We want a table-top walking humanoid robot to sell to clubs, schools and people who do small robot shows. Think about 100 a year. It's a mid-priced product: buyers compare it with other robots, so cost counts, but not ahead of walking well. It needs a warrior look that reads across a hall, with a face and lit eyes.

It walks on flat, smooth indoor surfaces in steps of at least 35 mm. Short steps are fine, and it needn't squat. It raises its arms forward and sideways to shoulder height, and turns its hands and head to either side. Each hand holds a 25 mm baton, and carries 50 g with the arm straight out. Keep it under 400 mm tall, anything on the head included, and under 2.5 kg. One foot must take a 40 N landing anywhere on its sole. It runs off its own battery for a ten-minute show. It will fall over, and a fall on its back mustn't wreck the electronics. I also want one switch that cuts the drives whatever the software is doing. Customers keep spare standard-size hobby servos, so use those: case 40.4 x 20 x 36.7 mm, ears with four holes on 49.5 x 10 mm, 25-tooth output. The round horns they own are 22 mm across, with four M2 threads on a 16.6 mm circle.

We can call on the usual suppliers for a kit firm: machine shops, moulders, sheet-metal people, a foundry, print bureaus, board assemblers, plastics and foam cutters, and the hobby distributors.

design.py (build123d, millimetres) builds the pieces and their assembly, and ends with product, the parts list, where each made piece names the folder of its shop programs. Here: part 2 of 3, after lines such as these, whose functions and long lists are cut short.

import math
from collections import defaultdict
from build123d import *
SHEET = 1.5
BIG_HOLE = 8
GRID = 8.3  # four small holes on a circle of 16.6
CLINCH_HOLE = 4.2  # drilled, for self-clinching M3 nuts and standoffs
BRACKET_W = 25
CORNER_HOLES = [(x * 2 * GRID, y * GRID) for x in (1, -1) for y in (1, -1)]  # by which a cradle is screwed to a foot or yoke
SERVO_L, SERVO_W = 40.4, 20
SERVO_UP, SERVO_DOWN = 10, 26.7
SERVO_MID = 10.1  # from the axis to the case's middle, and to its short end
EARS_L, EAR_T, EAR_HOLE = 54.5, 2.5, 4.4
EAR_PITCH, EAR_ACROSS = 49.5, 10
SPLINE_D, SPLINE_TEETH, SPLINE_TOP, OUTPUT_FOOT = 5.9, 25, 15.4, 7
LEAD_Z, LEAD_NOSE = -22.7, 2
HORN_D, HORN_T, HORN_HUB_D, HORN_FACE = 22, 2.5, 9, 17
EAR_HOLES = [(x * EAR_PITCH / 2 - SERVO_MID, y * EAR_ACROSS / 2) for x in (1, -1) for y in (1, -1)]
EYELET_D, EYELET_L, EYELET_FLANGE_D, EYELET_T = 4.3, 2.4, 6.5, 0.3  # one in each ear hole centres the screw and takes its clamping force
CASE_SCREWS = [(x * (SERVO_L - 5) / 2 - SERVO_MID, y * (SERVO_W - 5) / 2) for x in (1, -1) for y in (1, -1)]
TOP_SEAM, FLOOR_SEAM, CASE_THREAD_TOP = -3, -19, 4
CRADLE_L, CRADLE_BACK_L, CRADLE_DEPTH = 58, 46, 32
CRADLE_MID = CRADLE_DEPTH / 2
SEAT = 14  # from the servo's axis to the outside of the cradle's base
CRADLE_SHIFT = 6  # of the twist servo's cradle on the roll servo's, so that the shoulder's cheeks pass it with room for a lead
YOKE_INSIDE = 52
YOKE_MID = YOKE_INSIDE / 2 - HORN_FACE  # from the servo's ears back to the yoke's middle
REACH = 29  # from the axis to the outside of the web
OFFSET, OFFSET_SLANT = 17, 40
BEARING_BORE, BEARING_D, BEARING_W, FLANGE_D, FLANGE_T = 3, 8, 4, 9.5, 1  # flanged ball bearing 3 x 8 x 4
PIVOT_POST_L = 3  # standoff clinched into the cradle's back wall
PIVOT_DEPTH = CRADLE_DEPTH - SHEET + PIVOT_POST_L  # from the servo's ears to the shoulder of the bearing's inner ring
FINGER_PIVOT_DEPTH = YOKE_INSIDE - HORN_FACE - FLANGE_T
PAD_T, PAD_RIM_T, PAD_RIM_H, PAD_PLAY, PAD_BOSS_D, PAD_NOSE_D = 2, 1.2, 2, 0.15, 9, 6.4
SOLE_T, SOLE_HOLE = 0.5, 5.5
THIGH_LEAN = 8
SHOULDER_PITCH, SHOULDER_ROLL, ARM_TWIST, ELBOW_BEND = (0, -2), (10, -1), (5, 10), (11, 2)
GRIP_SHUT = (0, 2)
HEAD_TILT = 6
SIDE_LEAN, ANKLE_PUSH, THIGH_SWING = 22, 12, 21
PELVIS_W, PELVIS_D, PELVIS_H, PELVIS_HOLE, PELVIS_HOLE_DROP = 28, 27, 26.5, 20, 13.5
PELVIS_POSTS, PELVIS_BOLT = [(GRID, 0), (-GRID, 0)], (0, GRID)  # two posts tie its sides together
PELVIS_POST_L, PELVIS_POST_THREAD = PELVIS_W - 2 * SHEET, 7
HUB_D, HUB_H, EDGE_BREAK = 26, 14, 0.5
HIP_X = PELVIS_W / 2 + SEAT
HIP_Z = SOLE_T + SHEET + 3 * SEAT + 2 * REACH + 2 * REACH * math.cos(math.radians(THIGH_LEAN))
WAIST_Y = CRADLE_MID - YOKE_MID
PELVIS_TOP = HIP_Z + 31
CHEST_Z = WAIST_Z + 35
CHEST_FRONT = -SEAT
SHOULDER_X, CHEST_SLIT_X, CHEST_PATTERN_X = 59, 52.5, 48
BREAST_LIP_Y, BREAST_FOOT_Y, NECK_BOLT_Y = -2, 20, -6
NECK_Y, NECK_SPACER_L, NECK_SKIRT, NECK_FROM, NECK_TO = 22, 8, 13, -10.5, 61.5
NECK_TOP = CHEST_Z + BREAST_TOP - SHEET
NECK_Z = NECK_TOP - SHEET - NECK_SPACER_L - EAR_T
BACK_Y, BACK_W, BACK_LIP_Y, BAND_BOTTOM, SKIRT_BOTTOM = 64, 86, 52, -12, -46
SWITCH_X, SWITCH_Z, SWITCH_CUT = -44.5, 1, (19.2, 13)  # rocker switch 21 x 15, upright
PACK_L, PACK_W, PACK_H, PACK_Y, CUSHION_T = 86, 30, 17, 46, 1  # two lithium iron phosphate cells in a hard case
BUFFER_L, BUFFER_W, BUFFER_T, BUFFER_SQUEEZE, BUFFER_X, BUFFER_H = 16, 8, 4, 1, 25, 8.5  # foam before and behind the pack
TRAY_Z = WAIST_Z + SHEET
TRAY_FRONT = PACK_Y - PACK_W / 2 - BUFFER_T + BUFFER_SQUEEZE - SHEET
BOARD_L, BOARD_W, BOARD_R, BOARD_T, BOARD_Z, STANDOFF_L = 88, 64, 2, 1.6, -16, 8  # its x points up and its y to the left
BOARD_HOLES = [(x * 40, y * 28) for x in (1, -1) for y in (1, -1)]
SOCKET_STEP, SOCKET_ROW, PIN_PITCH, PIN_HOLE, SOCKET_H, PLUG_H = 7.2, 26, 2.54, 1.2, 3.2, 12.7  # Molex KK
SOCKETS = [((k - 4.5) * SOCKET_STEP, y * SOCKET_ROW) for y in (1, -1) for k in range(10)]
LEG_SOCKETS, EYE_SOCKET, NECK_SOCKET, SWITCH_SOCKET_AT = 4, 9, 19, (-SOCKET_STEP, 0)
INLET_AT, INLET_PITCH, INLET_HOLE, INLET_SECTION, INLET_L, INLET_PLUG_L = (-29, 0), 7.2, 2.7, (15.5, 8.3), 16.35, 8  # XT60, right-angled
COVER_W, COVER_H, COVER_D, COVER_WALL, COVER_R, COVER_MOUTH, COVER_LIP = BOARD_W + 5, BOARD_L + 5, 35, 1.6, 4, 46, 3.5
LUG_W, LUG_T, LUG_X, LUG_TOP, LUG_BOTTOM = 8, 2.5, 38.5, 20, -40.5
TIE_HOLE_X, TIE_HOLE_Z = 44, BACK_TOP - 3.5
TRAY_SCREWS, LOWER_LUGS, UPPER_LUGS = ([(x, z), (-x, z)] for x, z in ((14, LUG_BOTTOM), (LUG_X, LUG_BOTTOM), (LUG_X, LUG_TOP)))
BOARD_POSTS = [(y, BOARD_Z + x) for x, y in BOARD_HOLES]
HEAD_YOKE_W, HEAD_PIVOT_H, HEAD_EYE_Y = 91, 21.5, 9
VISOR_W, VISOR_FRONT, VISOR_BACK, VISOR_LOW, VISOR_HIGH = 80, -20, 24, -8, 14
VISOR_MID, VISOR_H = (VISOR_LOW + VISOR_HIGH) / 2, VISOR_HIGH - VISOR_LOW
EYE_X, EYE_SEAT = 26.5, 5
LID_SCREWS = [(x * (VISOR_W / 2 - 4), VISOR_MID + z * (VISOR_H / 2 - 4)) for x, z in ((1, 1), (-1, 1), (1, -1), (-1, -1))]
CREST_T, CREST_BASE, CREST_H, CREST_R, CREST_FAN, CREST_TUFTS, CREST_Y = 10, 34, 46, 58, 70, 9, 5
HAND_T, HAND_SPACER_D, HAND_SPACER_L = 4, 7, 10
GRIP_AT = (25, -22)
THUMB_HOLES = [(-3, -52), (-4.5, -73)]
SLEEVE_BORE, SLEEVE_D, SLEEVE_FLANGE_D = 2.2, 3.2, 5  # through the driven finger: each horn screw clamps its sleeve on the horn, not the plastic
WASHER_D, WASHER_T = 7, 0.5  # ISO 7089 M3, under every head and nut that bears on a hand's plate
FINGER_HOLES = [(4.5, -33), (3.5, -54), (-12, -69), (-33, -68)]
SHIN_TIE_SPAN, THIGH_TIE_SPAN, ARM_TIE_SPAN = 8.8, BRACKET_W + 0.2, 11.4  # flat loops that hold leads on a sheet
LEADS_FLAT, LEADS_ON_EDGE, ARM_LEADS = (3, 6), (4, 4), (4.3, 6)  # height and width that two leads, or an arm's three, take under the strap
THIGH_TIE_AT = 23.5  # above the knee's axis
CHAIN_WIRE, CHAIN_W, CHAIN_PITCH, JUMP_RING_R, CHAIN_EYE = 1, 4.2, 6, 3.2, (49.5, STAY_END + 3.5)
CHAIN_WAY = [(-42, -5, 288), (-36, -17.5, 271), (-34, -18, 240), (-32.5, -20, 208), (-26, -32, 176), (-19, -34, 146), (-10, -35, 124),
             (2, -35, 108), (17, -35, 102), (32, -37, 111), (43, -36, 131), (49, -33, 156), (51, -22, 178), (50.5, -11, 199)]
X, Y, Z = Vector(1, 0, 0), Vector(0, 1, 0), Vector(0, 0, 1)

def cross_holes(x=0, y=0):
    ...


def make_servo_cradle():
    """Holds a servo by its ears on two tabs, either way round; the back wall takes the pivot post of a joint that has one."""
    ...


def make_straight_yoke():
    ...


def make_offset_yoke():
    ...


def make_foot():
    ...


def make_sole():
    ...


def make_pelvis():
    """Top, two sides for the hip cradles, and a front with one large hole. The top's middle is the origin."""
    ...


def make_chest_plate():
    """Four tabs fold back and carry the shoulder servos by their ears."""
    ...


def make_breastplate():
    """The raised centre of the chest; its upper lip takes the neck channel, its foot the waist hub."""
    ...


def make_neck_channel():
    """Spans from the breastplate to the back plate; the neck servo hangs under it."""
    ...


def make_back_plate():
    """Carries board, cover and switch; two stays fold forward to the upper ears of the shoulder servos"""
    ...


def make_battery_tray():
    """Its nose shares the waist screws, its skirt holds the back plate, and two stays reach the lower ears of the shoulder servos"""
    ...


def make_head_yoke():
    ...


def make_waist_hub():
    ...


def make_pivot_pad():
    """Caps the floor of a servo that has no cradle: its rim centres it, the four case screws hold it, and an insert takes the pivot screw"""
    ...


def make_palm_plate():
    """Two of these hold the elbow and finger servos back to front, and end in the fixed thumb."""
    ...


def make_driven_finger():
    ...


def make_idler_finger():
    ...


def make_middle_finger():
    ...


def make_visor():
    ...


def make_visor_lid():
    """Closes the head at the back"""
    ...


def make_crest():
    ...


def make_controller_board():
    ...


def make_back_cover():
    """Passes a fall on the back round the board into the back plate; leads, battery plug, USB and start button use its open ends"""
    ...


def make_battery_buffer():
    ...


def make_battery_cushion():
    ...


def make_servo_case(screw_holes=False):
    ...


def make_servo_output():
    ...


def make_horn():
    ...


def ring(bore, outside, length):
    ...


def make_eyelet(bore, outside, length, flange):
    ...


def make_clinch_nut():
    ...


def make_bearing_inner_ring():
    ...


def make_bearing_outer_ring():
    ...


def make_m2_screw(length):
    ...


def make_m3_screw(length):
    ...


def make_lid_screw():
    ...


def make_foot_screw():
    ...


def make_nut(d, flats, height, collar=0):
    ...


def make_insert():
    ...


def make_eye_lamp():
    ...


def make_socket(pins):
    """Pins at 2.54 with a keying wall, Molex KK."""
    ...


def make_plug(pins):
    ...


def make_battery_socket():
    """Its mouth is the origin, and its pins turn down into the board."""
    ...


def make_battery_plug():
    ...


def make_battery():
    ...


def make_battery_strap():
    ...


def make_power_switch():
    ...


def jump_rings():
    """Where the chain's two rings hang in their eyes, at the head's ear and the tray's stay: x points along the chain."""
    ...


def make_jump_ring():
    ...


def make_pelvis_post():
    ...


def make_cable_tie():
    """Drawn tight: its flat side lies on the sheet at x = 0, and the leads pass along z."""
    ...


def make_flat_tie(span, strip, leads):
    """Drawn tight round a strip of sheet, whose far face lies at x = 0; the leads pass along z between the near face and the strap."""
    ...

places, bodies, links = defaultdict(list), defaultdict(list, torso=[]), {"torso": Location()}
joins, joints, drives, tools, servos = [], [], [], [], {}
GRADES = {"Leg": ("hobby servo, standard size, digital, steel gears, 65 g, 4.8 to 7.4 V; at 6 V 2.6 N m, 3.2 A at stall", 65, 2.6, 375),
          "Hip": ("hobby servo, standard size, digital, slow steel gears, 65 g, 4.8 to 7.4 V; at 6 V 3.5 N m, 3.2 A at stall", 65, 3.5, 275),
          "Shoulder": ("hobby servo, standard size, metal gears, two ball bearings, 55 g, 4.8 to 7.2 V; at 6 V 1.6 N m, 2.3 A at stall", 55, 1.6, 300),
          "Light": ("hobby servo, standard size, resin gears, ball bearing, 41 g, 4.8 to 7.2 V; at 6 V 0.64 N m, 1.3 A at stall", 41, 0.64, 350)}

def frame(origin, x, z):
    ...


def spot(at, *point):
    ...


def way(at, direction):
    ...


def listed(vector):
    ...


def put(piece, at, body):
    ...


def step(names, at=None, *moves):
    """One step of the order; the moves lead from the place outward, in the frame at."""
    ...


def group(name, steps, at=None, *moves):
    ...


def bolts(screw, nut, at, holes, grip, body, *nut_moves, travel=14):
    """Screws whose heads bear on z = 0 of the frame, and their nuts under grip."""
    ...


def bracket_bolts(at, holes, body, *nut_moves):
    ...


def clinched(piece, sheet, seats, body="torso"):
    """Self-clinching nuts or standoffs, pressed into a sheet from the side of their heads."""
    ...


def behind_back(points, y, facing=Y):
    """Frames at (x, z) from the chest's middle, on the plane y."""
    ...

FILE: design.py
class Servo:
    """One axis: the case on one body, the output and horn on the other. positive is the joint's axis, limits count from the upright stance."""

    def __init__(self, name, grade, at, case_body, horn_body, parent, positive, limits, pose=0, **more):
        self.name, self.at, self.case_body, self.horn_body = name, at, case_body, horn_body
        axis = way(at, Z)
        square = min((way(links[horn_body], v) for v in (X, Y)), key=lambda v: round(abs(v.dot(axis)), 3))
        self.out = frame(at.position, square, axis)
        self.unit = [put(f"{grade} servo case", at, case_body), put(f"{grade} servo output", self.out, horn_body)]
        self.horn = put("Black horn" if grade in ("Leg", "Hip") else "Plain horn", self.out, horn_body)
        child = horn_body if parent == case_body else case_body
        joints.append({"name": name, "type": "hinge", "on": parent, "moves": child, "at": listed(at.position),
                       "axis": listed(way(links[child], positive)), "range": [limit - pose for limit in limits], **more})
        torque, speed = GRADES[grade][2:]
        drives.append({"joint": name, "by": self.unit, "rated": round(torque / 3, 2), "peak": torque, "speed": speed, "brake": False})
        servos[name] = self

    def cradle(self, base, at=None, *moves, post=True):
        """Its cradle, with the base toward the given direction of the product, and the pivot post clinched in beforehand."""
        self.seat = self.at * Pos(-SERVO_MID, 0) * Rot(0, 0, 0 if way(self.at, Y).dot(base) < 0 else 180)
        self.floor = self.seat * frame((0, SHEET - SEAT, -CRADLE_MID), X, Y)
        self.bracket = put("Servo cradle", self.seat, self.case_body)
        if not post:
            return [step(self.bracket, at, *moves)]
        pressed = clinched("Pivot post", self.bracket, [self.idler(CRADLE_DEPTH - SHEET)], self.case_body)
        return group(f"{self.name} cradle", [step(self.bracket), pressed], at, *moves)

    def eyelets(self, below=False):
        seats = [self.at * Pos(x, y, 0 if below else EAR_T) * Rot(180 * below, 0, 0) for x, y in EAR_HOLES]
        return step([put("Ear eyelet", seat, self.case_body) for seat in seats], seats[0], Z * 8)

    def ear_bolts(self, holes, nut_from, screw="M3x10 screw", sheets=1):
        return bolts(screw, "Locknut", self.at * Pos(0, 0, EAR_T + EYELET_T), holes, EYELET_T + EAR_T + sheets * SHEET, self.case_body, Z * -7, nut_from)

    def fit(self, open_side=None, holes=EAR_HOLES):
        """The servo goes between two tabs, and is screwed to them by its ears."""
        out = Y * (1 if way(self.at, Y).dot(open_side or way(self.seat, Y)) > 0 else -1)
        return [step(self.unit, self.at, out * 40), self.eyelets(), *self.ear_bolts(holes, out * 30), self.fit_horn()]

    def fit_horn(self):
        return step(self.horn, self.at, Z * 12)

    def horn_screws(self, thickness=SHEET, screw="M2x5 screw"):
        screws = [put(screw, self.out * Pos(x, y, HORN_FACE + thickness), self.horn_body) for x, y in cross_holes()]
        return [step([*screws, put("M3x6 screw", self.out * Pos(0, 0, HORN_FACE), self.horn_body)], self.out, Z * 14)]

    def idler(self, depth):
        """On the axis opposite the horn, facing away from the servo."""
        return self.at * Pos(0, 0, -depth) * Rot(180, 0, 0)

    def pad(self, depth):
        """The pad, its insert set to the pivot's depth, and longer screws in place of the case's own."""
        floor = self.idler(SERVO_DOWN)
        pad, insert = put("Pivot pad", floor, self.case_body), put("Insert", self.idler(depth), self.case_body)
        joins.append([insert, pad, "press"])
        return [*group(f"{self.name} pad", [step(pad), step(insert, floor, Z * 10)], floor, Z * 12),
                step([put("Case screw", floor * Pos(x, y, PAD_T), self.case_body) for x, y in CASE_SCREWS], floor, Z * 36)]

    def bearing(self, cheek, at=None, *moves, inside=False):
        """A yoke or finger whose bearing was pressed in up to its flange while the cheek lay on an anvil."""
        self.shoulder = self.idler(FINGER_PIVOT_DEPTH if inside else PIVOT_DEPTH)
        flange = self.shoulder if inside else self.shoulder * Pos(0, 0, BEARING_W) * Rot(180, 0, 0)
        rings = [put("Bearing inner ring", flange, self.case_body), put("Bearing outer ring", flange, self.horn_body)]
        joins.append([rings[1], cheek, "press"])
        return group(f"{self.name} idler", [step(cheek), step(rings, flange, Z * -10)], at, *moves)

    def pivot(self):
        """The bearing's inner ring is screwed down on the post or insert."""
        return step(put("M3x8 screw", self.shoulder * Pos(0, 0, BEARING_W), self.case_body), self.shoulder, Z * 18)


def raised(*sides):
    """A hanging hand lies against the thigh: its arm swings forward before the hand moves inward or the leg outward."""
    return {f"{side} shoulder pitch": 80 for side in sides}


def hip_tie(s):
    """Round the lower end of a hip cradle's base, through its large hole."""
    return frame((s * (PELVIS_W / 2 + SHEET), WAIST_Y, HIP_Z + SERVO_MID - (CRADLE_L / 2 + 2 * GRID + BIG_HOLE / 2) / 2 + 0.1), X * -s, Y * -s)


def back_tie(s):
    """Round the back plate's upper edge."""
    return frame((s * TIE_HOLE_X, BACK_Y + SHEET / 2, CHEST_Z + TIE_HOLE_Z + 1.1), Z, X)


def shin_tie(side, s):
    """Round the inner edge of the ankle yoke's web and the knee cradle's base, through their middle holes and the cradle's window."""
    return links[f"{side} shin"] * frame((-s * (WAIST_Y + (BRACKET_W + BIG_HOLE) / 4 - 0.1), SERVO_MID, SHEET - SEAT), -Z, Y * s)


def thigh_tie(side, s):
    """Round the inner cheek of the thigh's lower yoke, under its web."""
    return links[f"{side} thigh"] * frame((-s * YOKE_INSIDE / 2, 0, THIGH_TIE_AT - 2 * REACH), X * -s, Z)


def arm_tie(side):
    """Round the lower end of the shoulder roll cradle's back wall, through its spare hole."""
    return links[f"{side} upper arm"] * frame((0, CRADLE_DEPTH - SHEET - YOKE_MID, ARM_TIE_SPAN / 2 - 0.1 - SERVO_MID - CRADLE_BACK_L / 2), Y, X)


def yoke_at(origin, toward_web, toward_offset):
    return frame(origin, toward_web, toward_web.cross(toward_offset))


WAIST_HOLES = [tuple(X.rotate(Axis.Z, 45 + 90 * k) * GRID)[:2] for k in range(4)]
WORLD = Location()


def leg(side, s):
    """Four axes: hip roll, hip pitch, knee and ankle roll. Gives the steps at the pelvis, and those of the leg."""
    hip, thigh, shin, foot = (f"{side} {link}" for link in ("hip", "thigh", "shin", "foot"))
    out, drop = X * s, REACH + SEAT
    links[hip] = Pos(s * HIP_X, 0, HIP_Z)
    links[thigh] = links[hip] * Pos(s * (OFFSET + WAIST_Y), -SERVO_MID, -drop) * Rot(THIGH_LEAN, 0, 0)
    links[shin] = links[thigh] * Pos(0, 0, -2 * REACH) * Rot(-THIGH_LEAN, 0, 0)
    links[foot] = links[shin] * Pos(-s * WAIST_Y, SERVO_MID, -drop)
    roll = Servo(f"{side} hip roll", "Hip", links[hip] * frame(Y * -YOKE_MID, -Z, -Y), "torso", hip, "torso", Y * -s, (-25, 60),
                 after={**raised("left", "right"), f"{'right' if s > 0 else 'left'} hip roll": 25})  # inward, the other leg moves with it
    pitch = Servo(f"{side} hip pitch", "Hip", links[hip] * frame((s * (OFFSET + CRADLE_MID), -SERVO_MID, -drop), -Y, out), hip, thigh, hip, -X, (-27, 90), -THIGH_LEAN)
    knee = Servo(f"{side} knee", "Leg", links[shin] * frame(out * YOKE_MID, -Y, out), shin, thigh, thigh, -X, (-42, 77), THIGH_LEAN)
    ankle = Servo(f"{side} ankle roll", "Leg", links[foot] * frame(Y * -YOKE_MID, -out, -Y), foot, shin, shin, Y * -s, (-30, 30))

    ground = links[foot] * Pos(s * SERVO_MID, WAIST_Y, -SEAT - SHEET)
    plate, sole = put("Foot", ground, foot), put("Sole", ground * Pos(0, 0, -SOLE_T), foot)
    joins.append([sole, plate, "glue"])
    foot_steps = [step(plate), *ankle.cradle(-Z, WORLD, Z * 30), *bolts("Foot screw", "M2 nut", ground * Rot(180, 0, 0), CORNER_HOLES, 2 * SHEET, foot, Z * -30),
                  step(sole, WORLD, Z * -10), *ankle.fit()]
    ankle_yoke = put("Straight yoke", links[foot] * yoke_at((0, 0, 0), Z, X), shin)
    shin_steps = [*ankle.bearing(ankle_yoke), *knee.cradle(-Z, WORLD, Z * 30), *bracket_bolts(knee.floor, CORNER_HOLES, shin), *knee.fit()]
    upper = put("Straight yoke", links[thigh] * yoke_at((0, 0, 0), -Z, Y), thigh)
    lower = put("Straight yoke", links[thigh] * yoke_at(Z * -2 * REACH, Z, Y), thigh)
    web_holes = [(x, y) for x in (0, s * 2 * GRID) for y in (GRID, -GRID)]  # one pair beside the driven cheeks, so that the webs aren't twisted
    thigh_steps = [*pitch.bearing(upper), *knee.bearing(lower, links[thigh], Z * -30), *bracket_bolts(links[thigh] * Pos(0, 0, SHEET - REACH), web_holes, thigh)]
    hip_yoke = put("Offset yoke", links[hip] * yoke_at((0, 0, 0), -Z, out), hip)
    hip_steps = [*roll.bearing(hip_yoke), *pitch.cradle(Z, WORLD, Z * -30), *bracket_bolts(pitch.floor, CORNER_HOLES, hip), *pitch.fit()]
    steps = [*foot_steps,
             *group(shin, shin_steps, WORLD, Z * 45), *ankle.horn_screws(), ankle.pivot(),
             *group(thigh, thigh_steps, links[thigh], Z * 45), *knee.horn_screws(), knee.pivot(),
             *group(hip, hip_steps, links[thigh], Z * 45), *pitch.horn_screws(), pitch.pivot()]
    cradle = roll.cradle(-out, WORLD, out * 30)
    inside = frame(roll.floor.position, Y * s, out)
    at_pelvis = [*cradle, step([put("M2x8 screw", inside * Pos(x, y), "torso") for x, y in PELVIS_POSTS], inside, Z * 14),
                 *bracket_bolts(inside, [PELVIS_BOLT], "torso", Z * -5, Y * -35), *roll.fit()]
    joins.extend([[put("Cable tie", hip_tie(s), "torso"), roll.bracket, "tie"], [put("Thigh tie", thigh_tie(side, s), thigh), lower, "tie"],
                  [put("Shin tie", shin_tie(side, s), shin), knee.bracket, "tie"]])
    return at_pelvis, [*group(f"{side} leg", steps, WORLD, Z * -45), *roll.horn_screws(), roll.pivot()]


def hand(side, s, elbow, grip):
    """The palm with its two servos, and five finger plates that close on the thumb as one."""
    palm, fingers = f"{side} palm", f"{side} fingers"
    pitch, half = HAND_T + HAND_SPACER_L, HAND_T + HAND_SPACER_L / 2
    plate = lambda body, y: links[body] * frame((0, y + s * HAND_T / 2, 0), X * s, Y * -s)
    facing = lambda body, x, y, z: links[body] * frame((s * x, y, z), X, -Y)
    behind = lambda body, x, y, z: links[body] * frame((s * x, y, z), Z, Y)
    elbow_ears = [(y, x) for x, y in EAR_HOLES]
    grip_ears = [(GRIP_AT[0] + y, GRIP_AT[1] - x) for x, y in EAR_HOLES]
    ear = EAR_T + EYELET_T
    front_washers = [put("Washer", facing(palm, x, -half, z), palm) for x, z in elbow_ears + THUMB_HOLES]
    screws = [put(screw, facing(palm, x, -half - t, z), palm)
              for screw, holes, t in (("M3x30 screw", elbow_ears, WASHER_T), ("M3x30 screw", grip_ears, ear), ("M3x25 screw", THUMB_HOLES, WASHER_T)) for x, z in holes]
    spacers = [put(spacer, behind(palm, x, HAND_T - half, z), palm) for spacer, holes in (("Palm spacer", elbow_ears + grip_ears), ("Hand spacer", THUMB_HOLES)) for x, z in holes]
    rear_washers = [put("Washer", behind(palm, x, half, z), palm) for x, z in grip_ears + THUMB_HOLES]
    nuts = [put("Locknut", behind(palm, x, half + t, z) * Rot(0, 0, 30), palm) for holes, t in ((elbow_ears, ear), (grip_ears + THUMB_HOLES, WASHER_T)) for x, z in holes]
    at = links[palm]
    palm_steps = [step(put("Palm plate", plate(palm, -pitch / 2), palm)), step(grip.unit, at, Y * -40), grip.eyelets(), step(front_washers, at, Y * -25), step(screws, at, Y * -40),
                  step(spacers, at, Y * 30), step(put("Palm plate", plate(palm, pitch / 2), palm), at, Y * 30),
                  step(elbow.unit, at, Y * 45), elbow.eyelets(), step(rear_washers, at, Y * 20), step(nuts, at, Y * 20),
                  *elbow.pad(PIVOT_DEPTH), *grip.pad(FINGER_PIVOT_DEPTH), elbow.fit_horn(), grip.fit_horn()]
    at, front = links[fingers], -2 * pitch - HAND_T / 2
    finger_steps = [step(put("Driven finger", plate(fingers, -2 * pitch), fingers)),
                    step([put("Washer", facing(fingers, x, front, z), fingers) for x, z in FINGER_HOLES], at, Y * -8),
                    step([put("Finger screw", facing(fingers, x, front - WASHER_T, z), fingers) for x, z in FINGER_HOLES], at, Y * -80)]
    for k in (-1, 0, 1, 2):
        spacers = [put("Hand spacer", behind(fingers, x, k * pitch - HAND_T / 2 - HAND_SPACER_L, z), fingers) for x, z in FINGER_HOLES]
        last = put("Middle finger" if k < 2 else "Idler finger", plate(fingers, k * pitch), fingers)
        finger_steps += [step(spacers, at, Y * 70), *([step(last, at, Y * 70)] if k < 2 else grip.bearing(last, at, Y * 70, inside=True))]
        if k == 0:
            tools.append({"on": last, "at": listed(spot(at, s * -14, 0, -48)), "payload_kg": 0.05})
    finger_steps += [step([put(piece, behind(fingers, x, t - front, z), fingers) for x, z in FINGER_HOLES], at, Y * 15) for piece, t in (("Washer", 0), ("Locknut", WASHER_T))]
    sleeves = [put("Knuckle sleeve", grip.out * Pos(x, y, HORN_FACE + HAND_T), fingers) for x, y in cross_holes()]
    return [*palm_steps, *group(fingers, finger_steps, at, Z * -80), step(sleeves, grip.out, Z * 8), *grip.horn_screws(HAND_T + EYELET_T, "M2x8 screw"), grip.pivot()]


def arm(side, s):
    """Five axes: shoulder pitch and roll, twist, elbow and fingers. Gives the steps at the chest, those at the stays, and those of the arm."""
    shoulder, upper, forearm, palm, fingers = (f"{side} {link}" for link in ("shoulder", "upper arm", "elbow yoke", "palm", "fingers"))
    out, k = X * s, int(s < 0)
    twist_axis = Vector(s * 2 * SEAT, WAIST_Y - CRADLE_SHIFT - SERVO_MID, -SERVO_MID - CRADLE_MID)
    links[shoulder] = Pos(s * (SHOULDER_X + HORN_FACE), 0, CHEST_Z + SERVO_MID) * Rot(-SHOULDER_PITCH[k], 0, 0)
    links[upper] = links[shoulder] * Pos(s * REACH, 0, -OFFSET) * Rot(0, -s * SHOULDER_ROLL[k], 0)
    links[forearm] = links[upper] * Pos(twist_axis - Z * HORN_FACE) * Rot(0, 0, s * ARM_TWIST[k])
    links[palm] = links[forearm] * Pos(-s * OFFSET, 0, -REACH) * Rot(0, s * ELBOW_BEND[k], 0)
    links[fingers] = links[palm] * Pos(s * GRIP_AT[0], 0, GRIP_AT[1]) * Rot(0, s * GRIP_SHUT[k], 0)
    pitch = Servo(f"{side} shoulder pitch", "Shoulder", frame((s * SHOULDER_X, 0, CHEST_Z + SERVO_MID), Z, out), "torso", shoulder, "torso", -X, (-90, 90), SHOULDER_PITCH[k])
    roll = Servo(f"{side} shoulder roll", "Shoulder", links[upper] * frame(Y * -YOKE_MID, Z, -Y), upper, shoulder, shoulder, Y * -s, (-40, 120), SHOULDER_ROLL[k], after=raised(side))
    twist = Servo(f"{side} arm twist", "Light", links[upper] * frame(twist_axis, -Y, -Z), upper, forearm, upper, Z * s, (-90, 90), ARM_TWIST[k])
    elbow = Servo(f"{side} elbow", "Light", links[palm] * frame(Y * YOKE_MID, Z, Y), palm, forearm, forearm, Y * s, (-10, 125), ELBOW_BEND[k], after=raised(side))
    grip = Servo(f"{side} grip", "Light", links[palm] * frame((s * GRIP_AT[0], -YOKE_MID, GRIP_AT[1]), -Z, -Y), palm, fingers, palm, Y * s, (-65, 5), GRIP_SHUT[k])

    shoulder_yoke = put("Offset yoke", links[shoulder] * yoke_at((s * REACH, 0, -OFFSET), -out, Z), shoulder)
    elbow_yoke = put("Offset yoke", links[forearm] * yoke_at((-s * OFFSET, 0, -REACH), Z, out), forearm)
    cradles = [*roll.cradle(out), *twist.cradle(-out, links[upper], out * 30, post=False)]
    joins.append([put("Arm tie", arm_tie(side), upper), roll.bracket, "tie"])
    shared = frame(roll.floor.position, way(links[upper], Y), way(links[upper], -out))
    upper_steps = [*cradles, *bracket_bolts(shared, [(0, GRID), (0, -GRID)], upper, Z * -30), *roll.fit(), *twist.fit(),
                   *elbow.bearing(elbow_yoke, links[forearm], Z * -20), *twist.horn_screws()]
    steps = [*roll.bearing(shoulder_yoke, WORLD, out * 20), *pitch.horn_screws(),
             *group(upper, upper_steps, links[shoulder], out * 55), *roll.horn_screws(), roll.pivot(),
             *group(f"{side} hand", hand(side, s, elbow, grip), links[forearm], Z * -50), *elbow.horn_screws(), elbow.pivot()]
    front_ears, (top_ear, bottom_ear) = ([(x, y) for x, y in EAR_HOLES if y * s * fore > 0] for fore in (1, -1))
    stays = [*pitch.ear_bolts([top_ear], X * 20, "M3x12 screw", 2), *pitch.ear_bolts([bottom_ear], Y * -s * 70, "M3x12 screw", 2)]
    return pitch.fit(Y, front_ears), stays, steps


def head(neck):
    links["visor"] = at = links["head"] * Pos(0, 0, HEAD_PIVOT_H) * Rot(-HEAD_TILT, 0, 0)
    bracket, visor = put("Head yoke", links["head"], "head"), put("Visor", at, "head")
    ears = [at * frame(X * s * HEAD_YOKE_W / 2, Y, X * s) for s in (1, -1)]
    inserts = [put("Insert", ear * Pos(0, 0, -SHEET), "head") for ear in ears]
    lamps = [put("Eye lamp", at * frame((s * EYE_X, VISOR_FRONT + EYE_SEAT + 1, VISOR_MID), X, -Y), "head") for s in (1, -1)]
    crest = put("Crest", at * frame((-CREST_T / 2, CREST_Y, VISOR_HIGH), Y, X), "head")
    joins.extend([*[[name, visor, "press"] for name in inserts], *[[name, visor, "glue"] for name in [*lamps, crest]]])
    box = [step(visor), *[step(name, ear, Z * 10) for name, ear in zip(inserts, ears)], step(lamps, at, Y * 50), step(put("Visor lid", at, "head"), at, Y * 10),
           step([put("Lid screw", at * frame((x, VISOR_BACK, z), X, Y), "head") for x, z in LID_SCREWS], at, Y * 12), step(crest, at, Z * 10)]
    return [step(bracket, WORLD, Z * 20), *neck.horn_screws(), *group("visor", box, WORLD, Z * 30),
            *[step(put("M3x6 screw", ear, "head"), ear, Z * 12) for ear in ears]]


def buffers(sheet, y, facing):
    names = [put("Battery buffer", frame((s * BUFFER_X, y, TRAY_Z + BUFFER_H), X, facing), "torso") for s in (1, -1)]
    joins.extend([name, sheet, "glue"] for name in names)
    return step(names, WORLD, facing * 10)


def back(neck):
    """Neck channel, neck servo, back plate and switch: built aside, and pushed in under the breastplate's lip."""
    channel, plate = put("Neck channel", Pos(0, 0, NECK_TOP), "torso"), put("Back plate", Pos(0, 0, CHEST_Z), "torso")
    switch = put("Power switch", frame((SWITCH_X, BACK_Y + SHEET, CHEST_Z + SWITCH_Z), Z, Y), "torso")
    joins.extend([[switch, plate, "snap"], *[[put("Cable tie", back_tie(s), "torso"), plate, "tie"] for s in (1, -1)]])
    plate_steps = [step(plate), clinched("Standoff", plate, behind_back(BOARD_POSTS, BACK_Y)), clinched("Clinch nut", plate, behind_back(UPPER_LUGS, BACK_Y, -Y)),
                   buffers(plate, BACK_Y, -Y)]
    ears = [neck.at * Pos(x, y) for x, y in EAR_HOLES]
    screws = [put("M3x20 screw", ear * Pos(0, 0, NECK_TOP - NECK_Z + SHEET * (k > 1)), "torso") for k, ear in enumerate(ears)]
    return [step(channel), clinched("Clinch nut", channel, [frame((s * EAR_ACROSS / 2, NECK_BOLT_Y, NECK_TOP - SHEET), X, -Z) for s in (1, -1)]),
            *group("back plate", plate_steps, WORLD, Y * 75), step(screws, WORLD, Z * 24),
            step([put("Neck spacer", ear * Pos(0, 0, EAR_T), "torso") for ear in ears], WORLD, Z * -20), step(neck.unit, WORLD, Z * -30), neck.eyelets(below=True),
            step([put("Locknut", ear * Pos(0, 0, -EYELET_T) * Rot(180, 0, 30), "torso") for ear in ears], WORLD, Z * -35), neck.fit_horn(), step(switch, WORLD, Y * 25)]


BOARD = frame((0, BACK_Y + STANDOFF_L, CHEST_Z + BOARD_Z), Z, Y)
PLUG_SEATS = [BOARD * Pos(x, y, BOARD_T) * Rot(0, 0, 180 * (y > 0)) for x, y in SOCKETS]  # the pulse pins lie inboard
SWITCH_SEAT = BOARD * Pos(*SWITCH_SOCKET_AT, BOARD_T)
INLET = BOARD * Pos(INLET_AT[0] - INLET_L, INLET_AT[1], BOARD_T + INLET_SECTION[1] / 2)


def electrics():
    """Gives the steps of board and battery, those of the plugs, and those of the cover."""
    board = put("Controller board", BOARD, "torso")
    seats = [*[("Servo", seat) for seat in PLUG_SEATS], ("Switch", SWITCH_SEAT)]
    sockets = [put(f"{kind} socket", seat, "torso") for kind, seat in seats] + [put("Battery socket", INLET, "torso")]
    plugs = [put(f"{kind} plug", seat * Pos(0, 0, SOCKET_H), "torso") for kind, seat in seats] + [put("Battery plug", INLET, "torso")]
    joins.extend([socket, board, "solder"] for socket in sockets)
    joins.extend([plug, socket, "press"] for plug, socket in zip(plugs, sockets))
    shelf = Pos(0, PACK_Y, TRAY_Z)
    cushion, pack = put("Battery cushion", shelf * Pos(0, 0, SHEET), "torso"), put("Battery", shelf * Pos(0, 0, SHEET + CUSHION_T), "torso")
    strap = put("Battery strap", shelf, "torso")
    joins.extend([[cushion, "Battery tray-1", "glue"], [strap, pack, "tie"], [strap, "Battery tray-1", "tie"]])
    fitted = [*group("board", [step(board), step(sockets, WORLD, Y * 10)], WORLD, Y * 15),
              step([put("M3x6 screw", BOARD * Pos(x, y, BOARD_T), "torso") for x, y in BOARD_HOLES], WORLD, Y * 25),
              step(cushion, WORLD, X * -110), step(pack, WORLD, X * -110), {"put": [strap], "in_place": "wound"}]
    covered = [step(put("Back cover", Pos(0, 0, CHEST_Z), "torso"), WORLD, Y * 40),
               step([put("M3x8 screw", at, "torso") for at in behind_back(UPPER_LUGS + LOWER_LUGS, BACK_Y + SHEET + LUG_T)], WORLD, Y * 45)]
    return fitted, [step(plugs[:-1], WORLD, Y * 20), step(plugs[-1], WORLD, Z * -15)], covered


def robot():
    links["head"] = Pos(0, NECK_Y, NECK_Z + HORN_FACE)
    neck = Servo("neck", "Light", frame((0, NECK_Y, NECK_Z), -Y, Z), "torso", "head", "torso", Z, (-90, 90))
    legs, arms = [[limb(side, s) for side, s in (("left", 1), ("right", -1))] for limb in (leg, arm)]
    waist = Pos(0, WAIST_Y, PELVIS_TOP)
    pelvis = [step(put("Pelvis", waist, "torso")), step(put("Waist hub", waist, "torso"), WORLD, Z * 10),
              step([put("M3x6 screw", waist * Pos(x, y, -SHEET) * Rot(180, 0, 0), "torso") for x, y in WAIST_HOLES], WORLD, Z * -35),
              step([put("Pelvis post", frame((-PELVIS_POST_L / 2, WAIST_Y + y, HIP_Z + SERVO_MID), Y, X), "torso") for y, _ in PELVIS_POSTS], WORLD, Z * -20),
              *legs[0][0], *legs[1][0]]
    middle = Pos(0, 0, CHEST_Z)
    chest = [step(put("Breastplate", middle, "torso")), step(put("Chest plate", middle, "torso"), WORLD, Y * 45),
             *bracket_bolts(middle * frame(Y * (CHEST_FRONT - SHEET), X, -Y), [(0, k * 2 * GRID) for k in (-1, 0, 1)], "torso", Z * -40), *arms[0][0], *arms[1][0]]
    tray = put("Battery tray", Pos(0, 0, TRAY_Z), "torso")
    tray_steps = [step(tray), clinched("Clinch nut", tray, behind_back(TRAY_SCREWS + LOWER_LUGS, BACK_Y - SHEET, -Y)), buffers(tray, TRAY_FRONT + SHEET, Y)]
    waist_screws = [put("M3x8 screw", Pos(x, WAIST_Y + y, TRAY_Z + SHEET), "torso") for x, y in WAIST_HOLES]
    neck_screws = [put("M3x6 screw", Pos(s * EAR_ACROSS / 2, NECK_BOLT_Y, NECK_TOP + SHEET), "torso") for s in (1, -1)]
    tray_screws = [put("M3x6 screw", at, "torso") for at in behind_back(TRAY_SCREWS, BACK_Y + SHEET)]
    fitted, plugged, covered = electrics()
    rings = [put("Jump ring", Location(at), body) for at, body in zip(jump_rings(), ("head", "torso"))]
    joins.extend([[rings[0], "Head yoke-1", "linked"], [rings[1], tray, "linked"]])
    return [*pelvis, *group("chest", chest, WORLD, Z * 25), *group("tray", tray_steps, WORLD, Y * 45), step(waist_screws, WORLD, Z * 80),
            *group("back", back(neck), WORLD, Y * 85), step(neck_screws, WORLD, Z * 14), step(tray_screws, WORLD, Y * 14), *arms[0][1], *arms[1][1],
            *fitted, *legs[0][1], *legs[1][1], *arms[0][2], *arms[1][2], *head(neck), *plugged,
            {"put": [name for names in bodies.values() for name in names if " tie-" in name], "in_place": "tied"}, *covered, {"put": rings, "in_place": "opened"}]


# ---------------------------------------------------------------- leads
CORE_D, LAMP_CORE_D, POWER_CORE_D = 1.2, 0.9, 3.4  # 22, 28 and 14 AWG
LEAD_STEP, FIRST_LEAD = 1.3, SHEET + 0.8  # from lead to lead in a tie, and from a flat tie's far side to its first lead
RED, BLACK = "#e0301e plastic", "black plastic"
SERVO_CORES = ("#6b2a1c plastic", RED, "#ff7a3c plastic")  # ground, supply, pulse


def course(start, stations, end):
    """start and end are (body, point, direction); between them a lead passes the stations (body, point). One in a gap or tie adds the directions along and across the lead."""
    points = [start[1], *[p for _, p, *_ in stations], end[1]]
    runs = [(b - a).normalized() for a, b in zip(points, points[1:])]
    return [start, *[(body, p, held[0] if held else (u + v).normalized()) for (body, p, *held), u, v in zip(stations, runs, runs[1:])], end]


def cable(start, stations, end, d, finish):
    return {"d": d, "finish": finish, "through": [[body, listed(p), listed(v)] for body, p, v in course(start, stations, end)]}


def cores(start, stations, end, d, finishes, first, last, pitch=None, twist=0):
    """Cores side by side on one course; first and last lead from one core to the next at its ends, twist is in degrees a station."""
    headings, sides, fixed = [v for _, _, v in course(start, stations, end)], [first], 0
    for k, (_, _, *held) in enumerate([*stations, (*end, last)], 1):
        sides.append(headings[k].cross(sides[-1]).cross(headings[k]).normalized() * (pitch or d))
        if held:  # the ribbon twists evenly from one held place to the next; only a plug minds which edge is which
            turn = sides[k].get_signed_angle(held[1], held[0])
            turn = turn if k > len(stations) else (turn + 90) % 180 - 90
            sides[fixed:] = [side.rotate(Axis((0, 0, 0), headings[fixed + n]), (twist + turn / (k - fixed)) * n) for n, side in enumerate(sides[fixed:])]
            fixed = k
    shifts = [k - (len(finishes) - 1) / 2 for k in range(len(finishes))]
    return [cable((start[0], start[1] + first * shift, start[2]), [(body, p + side * shift, *held) for (body, p, *held), side in zip(stations, sides[1:])],
                  (end[0], end[1] + last * shift, end[2]), d, finish) for shift, finish in zip(shifts, finishes)]


def to_plug(seat, rank, end=1):
    """A lane under the cover, from its upper or lower end, and the last bend into a plug: its stations, and the end."""
    top = spot(seat, 0, 0, SOCKET_H + PLUG_H)
    s = 1 if top.X > 1 else -1
    lane = Vector(s * (19 - 4 * (rank // 2)), top.Y + 1.5 + 2 * (rank % 2), CHEST_Z + BOARD_Z + end * (COVER_H / 2 + 1))
    beside = [Vector(lane.X, lane.Y, top.Z + end * 20)] * (abs(lane.Z - top.Z) > 30)
    arch = top + (math.copysign(2, lane.X - top.X), 6.5, end * 5)
    return [("torso", p) for p in (lane, *beside, arch)], ("torso", top, -Y)


def to_socket(socket):
    k = socket % 10
    return to_plug(PLUG_SEATS[socket], k, -1) if k < LEG_SOCKETS else to_plug(PLUG_SEATS[socket], 9 - k)


def tied(body, at, s, depth, across, lie):
    """Straight through a tie, from its side s; lie is the direction across the ribbon."""
    return [(body, spot(at, depth, across, s * z), way(at, Z * -s), way(at, lie)) for z in (3, -3)]


def over_back(s, k, under=False):
    """Through the tie on the back plate's upper edge, and on toward the cover: the arm's five leads on edge, the body's two flat under them."""
    through = tied("torso", back_tie(s), s, 3.2, 2 * (2 - k), Y) if under else tied("torso", back_tie(s), s, 5.8, LEAD_STEP * (2 - k), X)
    return [*through, ("torso", Vector(s * (28 - k), 76 + k, 279))]


def servo_lead(joint, socket, stations):
    servo = servos[joint]
    bend, end = to_socket(socket)
    start = (servo.case_body, spot(servo.at, SERVO_MID + LEAD_NOSE, 0, LEAD_Z), way(servo.at, X))
    return cores(start, stations + bend, end, CORE_D, SERVO_CORES, way(servo.at, Y) * CORE_D, way(PLUG_SEATS[socket], Y) * PIN_PITCH)


def through_cradle(joint):
    """Doubled back from the grommet, on edge along the channel between the servo's floor and its cradle's back wall, and round that wall's end.
    Case and wall stand 11 above the lead, so the thigh's web can't reach it even on its stop"""
    servo, channel = servos[joint], -SERVO_DOWN - 1.6
    down = way(servo.seat, -Y)
    stations = lambda *points: [(servo.case_body, spot(servo.at, x, 0, z) + down * sunk) for x, z, sunk in points]
    held = [(*station, way(servo.at, -X), down) for station in stations((9, channel, 3), (-30, channel, 3))]
    return stations((19, -20.5, 0), (24, -24, 0.5), (24, -29, 1.5), (18.5, -31.5, 2)) + held + stations((-37, -31, 3.5), (-37, -37, 4.5))


def under_wall(joint):
    """Doubled back from the grommet, flat along the inside of the cradle's back wall, and round the servo's long end: the shoulder's cheeks pass outside it"""
    servo, r = servos[joint], 3 * CORE_D
    bends = [(SERVO_MID + LEAD_NOSE, (45, 90, 135, 180)), (1 - SERVO_MID - SERVO_L / 2, (180, 225, 270))]
    return [(servo.case_body, spot(servo.at, Vector(x, 0, LEAD_Z - r) + Z.rotate(Axis.Y, a) * r), way(servo.at, X.rotate(Axis.Y, a)), way(servo.at, Y))
            for x, angles in bends for a in angles]

def limb_leads(side, s):
    """Ties on shin, thigh, upper arm and torso hold the leads. Each free length between them is a sixth longer than its joints need in any mix of their ranges,
    and the stations along it only shape it"""
    def on(link, *points):
        body = link if link == "torso" else f"{side} {link}"
        return [(body, spot(links[body], s * x, y, z)) for x, y, z in points]

    def climb(k):
        """Knee and ankle lead leave the shin's tie forward, away from the knee's stop, and climb outside the thigh's yokes: 65 free for the knee, 105 for the hip."""
        apart = LEAD_STEP * k
        return [*tied(f"{side} shin", shin_tie(side, s), s, 2 * SHEET + LEADS_ON_EDGE[0] / 2, LEAD_STEP / 2 - apart, X),
                *on("shin", (-21, -1 - apart, -18), (-31 - apart, -3 - apart, -13), (-36 - apart, -4, 1)),
                *tied(f"{side} thigh", thigh_tie(side, s), -1, FIRST_LEAD + apart, 0, Y),
                *on("thigh", (-33 - apart, 8, -22), (-38 - apart, 19, -9)), *on("hip", (-18 - 2 * k, -6, -37)), *on("torso", (8 - 2 * k, -19, 133), (9 - k, -9, 143)), *hip(3 + k)]

    def past_arm(k):
        """Through the arm's tie and away behind the shoulder: 185 free from there for its two axes."""
        apart = LEAD_STEP * k
        return [*tied(f"{side} upper arm", arm_tie(side), -s, FIRST_LEAD + apart, 0, Y), *on("upper arm", (11.5 - apart, 33, -27), (5 - 2 * k, 48, -27))]

    def sleeve(k):
        """Elbow and grip lead loop inside the arm to its tie, 145 free for elbow and twist."""
        return [*on("elbow yoke", (-26, -6 + 4 * k, -5)),
                *on("upper arm", (-18, -3 + 4 * k, -42), (-29, 3 + 4 * k, -19), (-25, 10 + 3 * k, 1), (-15, 20 + 2 * k, -3), (-12, 24 + LEAD_STEP * k, -22)),
                *past_arm(k), *on("torso", (98, 84 + 3 * k, 212), (89, 106 + 3 * k, 244), (69, 83 + 3 * k, 273))]

    def twist():
        """The twist lead leaves its cradle below the sweep of the shoulder's rear cheek, and joins those two in the arm's tie."""
        return [*under_wall(f"{side} arm twist"), *on("upper arm", (28, 24, -7), (24, 31, -13), (12, 35, -16), (-2, 36, -16), (-10, 33, -20), (-10, 27.5, -25)),
                *past_arm(2), *on("torso", (90, 88, 208), (80, 111, 242), (67, 79, 271))]

    socket = lambda k: k + 10 * (s < 0)
    rear = lambda k: on("torso", (6 + 3 * k, 46, 152), (5 + 3.5 * k, 80, 158))
    hip = lambda k: tied("torso", hip_tie(s), s, 5.5, s * LEAD_STEP * (k - 3), X) + rear(k)
    return [
        *servo_lead(f"{side} hip roll", socket(3), on("torso", (23, 16, 138), (12, 27, 139)) + rear(1)),
        *servo_lead(f"{side} hip pitch", socket(2), through_cradle(f"{side} hip pitch") + on("hip", (-8, 20, -37), (-11, 5, -34))
                    + on("torso", (13, -6, 131), (11, -5, 140)) + hip(2)),
        *servo_lead(f"{side} knee", socket(1), through_cradle(f"{side} knee") + on("shin", (-30, 30, -9), (-22, 22, -17)) + climb(0)),
        *servo_lead(f"{side} ankle roll", socket(0), on("foot", (-20, 15, 3)) + on("shin", (-28, 27, -30), (-20, 21, -21)) + climb(1)),
        *servo_lead(f"{side} shoulder pitch", socket(4), on("torso", (36, 9, 271), (42, 30, 266), (52, 44, 273), (58, 57, 274)) + over_back(s, 0)),
        *servo_lead(f"{side} shoulder roll", socket(5), on("upper arm", (2, 14, 32)) + on("shoulder", (14, 16, 27)) + on("torso", (74, 35, 260), (84, 57, 248), (72, 73, 268)) + over_back(s, 1)),
        *servo_lead(f"{side} arm twist", socket(6), twist() + over_back(s, 2)),
        *servo_lead(f"{side} elbow", socket(7), on("palm", (-6, -13, 21)) + sleeve(0) + over_back(s, 3)),
        *servo_lead(f"{side} grip", socket(8), on("palm", (18, 17, -43), (12, 23.5, -33), (13.5, 23.5, -8), (12, 21, 13), (3, 12, 23)) + sleeve(1) + over_back(s, 4)),
    ]


def body_leads():
    """Neck, switch, eyes and battery. The eyes' leads loop behind the head, 140 free from lid to plug for the neck's whole range;
    they are tied in a knot inside the lid, which isn't drawn"""
    torso = lambda *points: [("torso", Vector(p)) for p in points]
    leads = servo_lead("neck", NECK_SOCKET, torso((-8, 2, 241), (-18, 11, 243), (-34, 30, 262), (-54, 44, 275), (-57, 59, 274)) + over_back(-1, 1, under=True))
    bend, end = to_plug(SWITCH_SEAT, 6)
    tags = Vector(SWITCH_X, BACK_Y + SHEET - 17, CHEST_Z + SWITCH_Z)
    stations = torso(tags + (-1, -10, 10), (-48, 41, 268), (-55, 48, 276), (-58, 60, 274)) + over_back(-1, 3, under=True) + bend
    leads += cores(("torso", tags, -Y), stations, end, CORE_D, (RED, RED), Z * 7, way(SWITCH_SEAT, Y) * PIN_PITCH)
    for s, colour in zip((1, -1), (RED, BLACK)):
        visor = lambda *points: [("head", spot(links["visor"], s * x, y, VISOR_MID)) for x, y in points]
        bend, (_, top, down) = to_socket(EYE_SOCKET)
        lamp = (*visor((EYE_X, VISOR_FRONT + EYE_SEAT + 5))[0], way(links["visor"], Y))
        loop = torso((s - 3, 74, 308), (s - 21, 91, 308 - s), (-14, 99 - s, 294 + s), (15 + s, 98 - s, 285 + s))
        stations = visor((18, 2), (3, 10), (1, 19), (1, VISOR_BACK + 4)) + loop + bend
        leads += cores(lamp, stations, ("torso", top + X * s * PIN_PITCH / 2, down), LAMP_CORE_D, (BLACK, RED), X * 2.5, X * s * PIN_PITCH)
        plug = spot(INLET, -INLET_PLUG_L, s * INLET_PITCH / 2)
        cell = Vector(-PACK_L / 2, PACK_Y + 10, TRAY_Z + SHEET + CUSHION_T + PACK_H / 2 + s * 2)
        stations = torso(cell + (-18 - 2 * s, 1, -17 - 2 * s), (-47 - 2 * s, 62, 176 - s), plug + (-18, -4, -18 - 2 * s))
        leads.append(cable(("torso", cell, -X), stations, ("torso", plug, Z), POWER_CORE_D, colour))
    return leads


def chain():
    first, last = jump_rings()
    ends = [r.origin + r.x_dir * JUMP_RING_R for r in (first, last)]
    line = Edge.make_spline([ends[0], *map(Vector, CHAIN_WAY), ends[1]], tangents=[first.x_dir, -last.x_dir])
    count = 4 * round(line.length / CHAIN_PITCH / 2)
    knots = [line @ (k / count) for k in range(1, count)]
    return cores(("head", ends[0], first.x_dir), [("head" if p.Z > NECK_TOP + 10 else "torso", p) for p in knots], ("torso", ends[1], -last.x_dir),
                 CHAIN_WIRE, ("chrome", "chrome"), first.z_dir * CHAIN_WIRE, last.z_dir * CHAIN_WIRE, CHAIN_W - CHAIN_WIRE, 90)


def binding():
    """Two turns of coated tie wire keep the right arm's leads together under its roll servo; it carries no current."""
    body = "right upper arm"
    at = links[body] * frame((18, -1, -42), Y, (4, 0, 3))
    turns = [(body, spot(at, X.rotate(Axis.Z, 60 * k) * 4.5 + Z * (k - 6) / 6)) for k in range(13)]
    return cable((*turns[0], way(at, Y)), turns[1:-1], (*turns[-1], way(at, Y)), 1, "#2a6be0 plastic")


def wiring():
    return [*limb_leads("left", 1), *limb_leads("right", -1), *body_leads(), *chain(), binding()]


def both(**moves):
    """The same move on the left and on the right."""
    return {f"{side} {joint.replace('_', ' ')}": angle for side in ("left", "right") for joint, angle in moves.items()}


def stride(swing, other, turn, ahead=0, behind=0, **arms):
    """One step: the foot pushes off its inner edge until the other carries the weight, lifts, swings forward and is set down. The other side's fist goes with it."""
    lean = {f"{other} hip roll": -SIDE_LEAN, f"{other} ankle roll": SIDE_LEAN, f"{swing} hip roll": SIDE_LEAN, f"{swing} ankle roll": ANKLE_PUSH}
    fists = {f"{other} shoulder pitch": 80, f"{swing} shoulder pitch": -25, "neck": turn}
    thighs = {f"{swing} hip pitch": ahead, f"{swing} knee": -ahead, f"{other} hip pitch": behind, f"{other} knee": -behind}
    return [{"move": {**both(**arms), **lean, **fists}, "seconds": 0.7},
            {"move": {f"{swing} ankle roll": -SIDE_LEAN}, "seconds": 0.2},
            {"move": {**thighs, f"{swing} ankle roll": ANKLE_PUSH}, "seconds": 0.3},
            {"move": {**both(hip_roll=0, ankle_roll=0, shoulder_pitch=0), "neck": 0}, "seconds": 0.6}]


def tapped(d, pitch, z0, z1, holes=((0, 0),)):
    return [{"male": False, "d": d, "pitch": pitch, "from": [x, y, z0], "to": [x, y, z1]} for x, y in holes]


def made(folder, material, finish, **more):
    return {"folder": folder, "material": material, "finish": finish, **more}


def bought(name, material, finish, grams, **more):
    return {"bought": name, "material": material, "finish": finish, "grams": grams, **more}


if __name__ == "__main__":
    order = robot()
    copies = lambda piece, shape: [at * shape for at in places[piece]]
    case, output, horn = make_servo_case(), make_servo_output(), make_horn()
    assembly = Compound(children=[
        *copies("Chest plate", make_chest_plate()),  # Chest plate
        *copies("Breastplate", make_breastplate()),  # Breastplate
        *copies("Neck channel", make_neck_channel()),  # Neck channel
        *copies("Back plate", make_back_plate()),  # Back plate
        *copies("Battery tray", make_battery_tray()),  # Battery tray
        *copies("Waist hub", make_waist_hub()),  # Waist hub
        *copies("Pelvis", make_pelvis()),  # Pelvis
        *copies("Servo cradle", make_servo_cradle()),  # Servo cradle
        *copies("Straight yoke", make_straight_yoke()),  # Straight yoke
        *copies("Offset yoke", make_offset_yoke()),  # Offset yoke
        *copies("Foot", make_foot()),  # Foot
        *copies("Sole", make_sole()),  # Sole
        *copies("Palm plate", make_palm_plate()),  # Palm plate
        *copies("Driven finger", make_driven_finger()),  # Driven finger
        *copies("Middle finger", make_middle_finger()),  # Middle finger
        *copies("Idler finger", make_idler_finger()),  # Idler finger
        *copies("Pivot pad", make_pivot_pad()),  # Pivot pad
        *copies("Head yoke", make_head_yoke()),  # Head yoke
        *copies("Visor", make_visor()),  # Visor
        *copies("Visor lid", make_visor_lid()),  # Visor lid
        *copies("Crest", make_crest()),  # Crest
        *copies("Controller board", make_controller_board()),  # Controller board
        *copies("Battery cushion", make_battery_cushion()),  # Battery cushion
        *copies("Battery buffer", make_battery_buffer()),  # Battery buffer
        *copies("Back cover", make_back_cover()),  # Back cover
        *copies("Leg servo case", case),  # Leg servo case
        *copies("Leg servo output", output),  # Leg servo output
        *copies("Hip servo case", case),  # Hip servo case
        *copies("Hip servo output", output),  # Hip servo output
        *copies("Shoulder servo case", case),  # Shoulder servo case
        *copies("Shoulder servo output", output),  # Shoulder servo output
        *copies("Light servo case", make_servo_case(screw_holes=True)),  # Light servo case
        *copies("Light servo output", output),  # Light servo output
        *copies("Black horn", horn),  # Black horn
        *copies("Plain horn", horn),  # Plain horn
        *copies("Bearing inner ring", make_bearing_inner_ring()),  # Bearing inner ring
        *copies("Bearing outer ring", make_bearing_outer_ring()),  # Bearing outer ring
        *copies("Ear eyelet", make_eyelet(3.2, EYELET_D, EYELET_L, EYELET_FLANGE_D)),  # Ear eyelet
        *copies("Knuckle sleeve", make_eyelet(SLEEVE_BORE, SLEEVE_D, HAND_T, SLEEVE_FLANGE_D)),  # Knuckle sleeve
        *copies("Pivot post", ring(3, CLINCH_HOLE, PIVOT_POST_L)),  # Pivot post
        *copies("Clinch nut", make_clinch_nut()),  # Clinch nut
        *copies("Palm spacer", ring(3.2, 6, HAND_SPACER_L)),  # Palm spacer
        *copies("Neck spacer", ring(3.2, 6, NECK_SPACER_L)),  # Neck spacer
        *copies("Hand spacer", ring(3.2, HAND_SPACER_D, HAND_SPACER_L)),  # Hand spacer
        *copies("Pelvis post", make_pelvis_post()),  # Pelvis post
        *copies("Standoff", ring(3, CLINCH_HOLE, STANDOFF_L)),  # Standoff
        *copies("M2x5 screw", make_m2_screw(5)),  # M2x5 screw
        *copies("M2x8 screw", make_m2_screw(8)),  # M2x8 screw
        *copies("Case screw", make_m2_screw(30)),  # Case screw
        *copies("Foot screw", make_foot_screw()),  # Foot screw
        *copies("M3x6 screw", make_m3_screw(6)),  # M3x6 screw
        *copies("M3x8 screw", make_m3_screw(8)),  # M3x8 screw
        *copies("M3x10 screw", make_m3_screw(10)),  # M3x10 screw
        *copies("M3x12 screw", make_m3_screw(12)),  # M3x12 screw
        *copies("M3x20 screw", make_m3_screw(20)),  # M3x20 screw
        *copies("M3x25 screw", make_m3_screw(25)),  # M3x25 screw
        *copies("M3x30 screw", make_m3_screw(30)),  # M3x30 screw
        *copies("Finger screw", make_m3_screw(70)),  # Finger screw
        *copies("Lid screw", make_lid_screw()),  # Lid screw
        *copies("M2 nut", make_nut(2, 4, 1.6)),  # M2 nut
        *copies("Locknut", make_nut(3, 5.5, 2.4, 1.6)),  # Locknut
        *copies("Washer", ring(3.2, WASHER_D, WASHER_T)),  # Washer
        *copies("Insert", make_insert()),  # Insert
        *copies("Eye lamp", make_eye_lamp()),  # Eye lamp
        *copies("Servo socket", make_socket(3)),  # Servo socket
        *copies("Servo plug", make_plug(3)),  # Servo plug
        *copies("Switch socket", make_socket(2)),  # Switch socket
        *copies("Switch plug", make_plug(2)),  # Switch plug
        *copies("Battery socket", make_battery_socket()),  # Battery socket
        *copies("Battery plug", make_battery_plug()),  # Battery plug
        *copies("Battery", make_battery()),  # Battery
        *copies("Battery strap", make_battery_strap()),  # Battery strap
        *copies("Power switch", make_power_switch()),  # Power switch
        *copies("Cable tie", make_cable_tie()),  # Cable tie
        *copies("Shin tie", make_flat_tie(SHIN_TIE_SPAN, 2 * SHEET, LEADS_ON_EDGE)),  # Shin tie
        *copies("Thigh tie", make_flat_tie(THIGH_TIE_SPAN, SHEET, LEADS_FLAT)),  # Thigh tie
        *copies("Arm tie", make_flat_tie(ARM_TIE_SPAN, SHEET, ARM_LEADS)),  # Arm tie
        *copies("Jump ring", make_jump_ring()),  # Jump ring
    ])

    BRACKET = ("aluminium 5052-H32", "aluminium")
    HAND = ("ABS", "black plastic")
    HORN_THREADS = tapped(2, 0.4, HORN_FACE, HORN_FACE - HORN_T, cross_holes())
    CASE_THREADS = {"threads": tapped(2, 0.4, TOP_SEAM, CASE_THREAD_TOP, CASE_SCREWS)}
    BEARING = "flanged ball bearing 3 x 8 x 4, shielded"
    TIE = "cable tie 2.5 x 100, nylon, cut to length"
    product = {
        "name": "Servo biped robot",
        "yearly": 100,
        "pieces": {
            "Chest plate": made("chest_plate", *BRACKET),
            "Breastplate": made("breastplate", *BRACKET),
            "Neck channel": made("neck_channel", *BRACKET),
            "Back plate": made("back_plate", *BRACKET),
            "Battery tray": made("battery_tray", *BRACKET),
            "Pelvis": made("pelvis", *BRACKET),
            "Servo cradle": made("servo_cradle", *BRACKET),
            "Straight yoke": made("straight_yoke", *BRACKET),
            "Offset yoke": made("offset_yoke", *BRACKET),
            "Foot": made("foot", *BRACKET),
            "Head yoke": made("head_yoke", *BRACKET),
            "Waist hub": made("waist_hub", "aluminium 6061-T6", "aluminium", threads=tapped(3, 0.5, 0, HUB_H, WAIST_HOLES)),
            "Pivot pad": made("pivot_pad", "PA12", "black plastic"),
            "Back cover": made("back_cover", "PA12", "black plastic"),
            "Sole": made("sole", "rubber", "black rubber"),
            "Palm plate": made("palm_plate", *HAND),
            "Driven finger": made("driven_finger", *HAND),
            "Middle finger": made("middle_finger", *HAND),
            "Idler finger": made("idler_finger", *HAND),
            "Visor": made("visor", "PA12", "black plastic"),
            "Visor lid": made("visor_lid", "PA12", "black plastic"),
            "Crest": made("crest", "foam", "#f5452e plastic"),
            "Battery cushion": made("battery_cushion", "foam", "black rubber"),
            "Battery buffer": made("battery_buffer", "foam", "black rubber"),
            "Controller board": made("controller_board", "FR4", "green plastic"),
            **{f"{grade} servo case": bought(name, "pa6, glass-filled", "black plastic", grams - 1.2, **(CASE_THREADS if grade == "Light" else {}))
               for grade, (name, grams, *_) in GRADES.items()},
            **{f"{grade} servo output": bought(name, "brass", "brass", 1.2, threads=tapped(3, 0.5, SPLINE_TOP, SPLINE_TOP - 6)) for grade, (name, *_) in GRADES.items()},
            "Black horn": bought("round servo horn 22, 25 teeth, aluminium, tapped M2", "aluminium", "black paint", 2.6, threads=HORN_THREADS),
            "Plain horn": bought("round servo horn 22, 25 teeth, aluminium, tapped M2", "aluminium", "aluminium", 2.6, threads=HORN_THREADS),
            "Bearing inner ring": bought(BEARING, "bearing steel", "steel", 0.3),
            "Bearing outer ring": bought(BEARING, "bearing steel", "steel", 0.6),
            "Ear eyelet": bought("servo mounting eyelet, flanged, 3.2 x 4.3 x 2.4, nickel-plated brass", "brass", "steel", 0.2),
            "Knuckle sleeve": bought("flanged sleeve for M2, 2.2 x 3.2 x 4, flange 5, nickel-plated brass", "brass", "steel", 0.18),
            "Pivot post": {"bought": "STANDOFF M3x3"},
            "Clinch nut": {"bought": "CLINCH M3"},
            "Palm spacer": bought("round spacer M3 x 10, bore 3.2, outside 6, nylon", "pa6", "black plastic", 0.23),
            "Neck spacer": bought("aluminium round spacer M3 x 8, plain, outside 6", "aluminium", "aluminium", 0.44),
            "Hand spacer": bought("round spacer M3 x 10, bore 3.2, outside 7, nylon", "pa6", "natural white nylon", 0.35),
            "Pelvis post": bought("round standoff M2 x 25, female-female, outside 4, aluminium", "aluminium", "aluminium", 0.75,
                                  threads=tapped(2, 0.4, 0, PELVIS_POST_THREAD) + tapped(2, 0.4, PELVIS_POST_L, PELVIS_POST_L - PELVIS_POST_THREAD)),
            "Standoff": {"bought": "STANDOFF M3x8"},
            "M2x5 screw": {"bought": "ISO7045 M2x5"},
            "M2x8 screw": {"bought": "ISO7045 M2x8"},
            "Case screw": bought("extra long pan-head machine screw M2 x 30", "mild steel", "zinc steel", 0.7,
                                 threads=[{"male": True, "d": 2, "pitch": 0.4, "from": [0, 0, 0], "to": [0, 0, -30]}]),
            "Foot screw": {"bought": "ISO10642 M2x5"},
            "M3x6 screw": {"bought": "ISO7045 M3x6"},
            "M3x8 screw": {"bought": "ISO7045 M3x8"},
            "M3x10 screw": {"bought": "ISO7045 M3x10"},
            "M3x12 screw": {"bought": "ISO7045 M3x12"},
            "M3x20 screw": {"bought": "ISO7045 M3x20"},
            "M3x25 screw": {"bought": "ISO7045 M3x25"},
            "M3x30 screw": {"bought": "ISO7045 M3x30"},
            "Finger screw": bought("extra long pan-head machine screw M3 x 70", "mild steel", "zinc steel", 3.5,
                                   threads=[{"male": True, "d": 3, "pitch": 0.5, "from": [0, 0, 0], "to": [0, 0, -70]}]),
            "Lid screw": {"bought": "TAPPING 2.2x6.5"},
            "M2 nut": {"bought": "ISO4032 M2"},
            "Locknut": {"bought": "ISO10511 M3"},
            "Washer": {"bought": "ISO7089 M3"},
            "Insert": {"bought": "INSERT M3x5"},
            "Eye lamp": {"bought": "LED 5", "finish": "white plastic"},
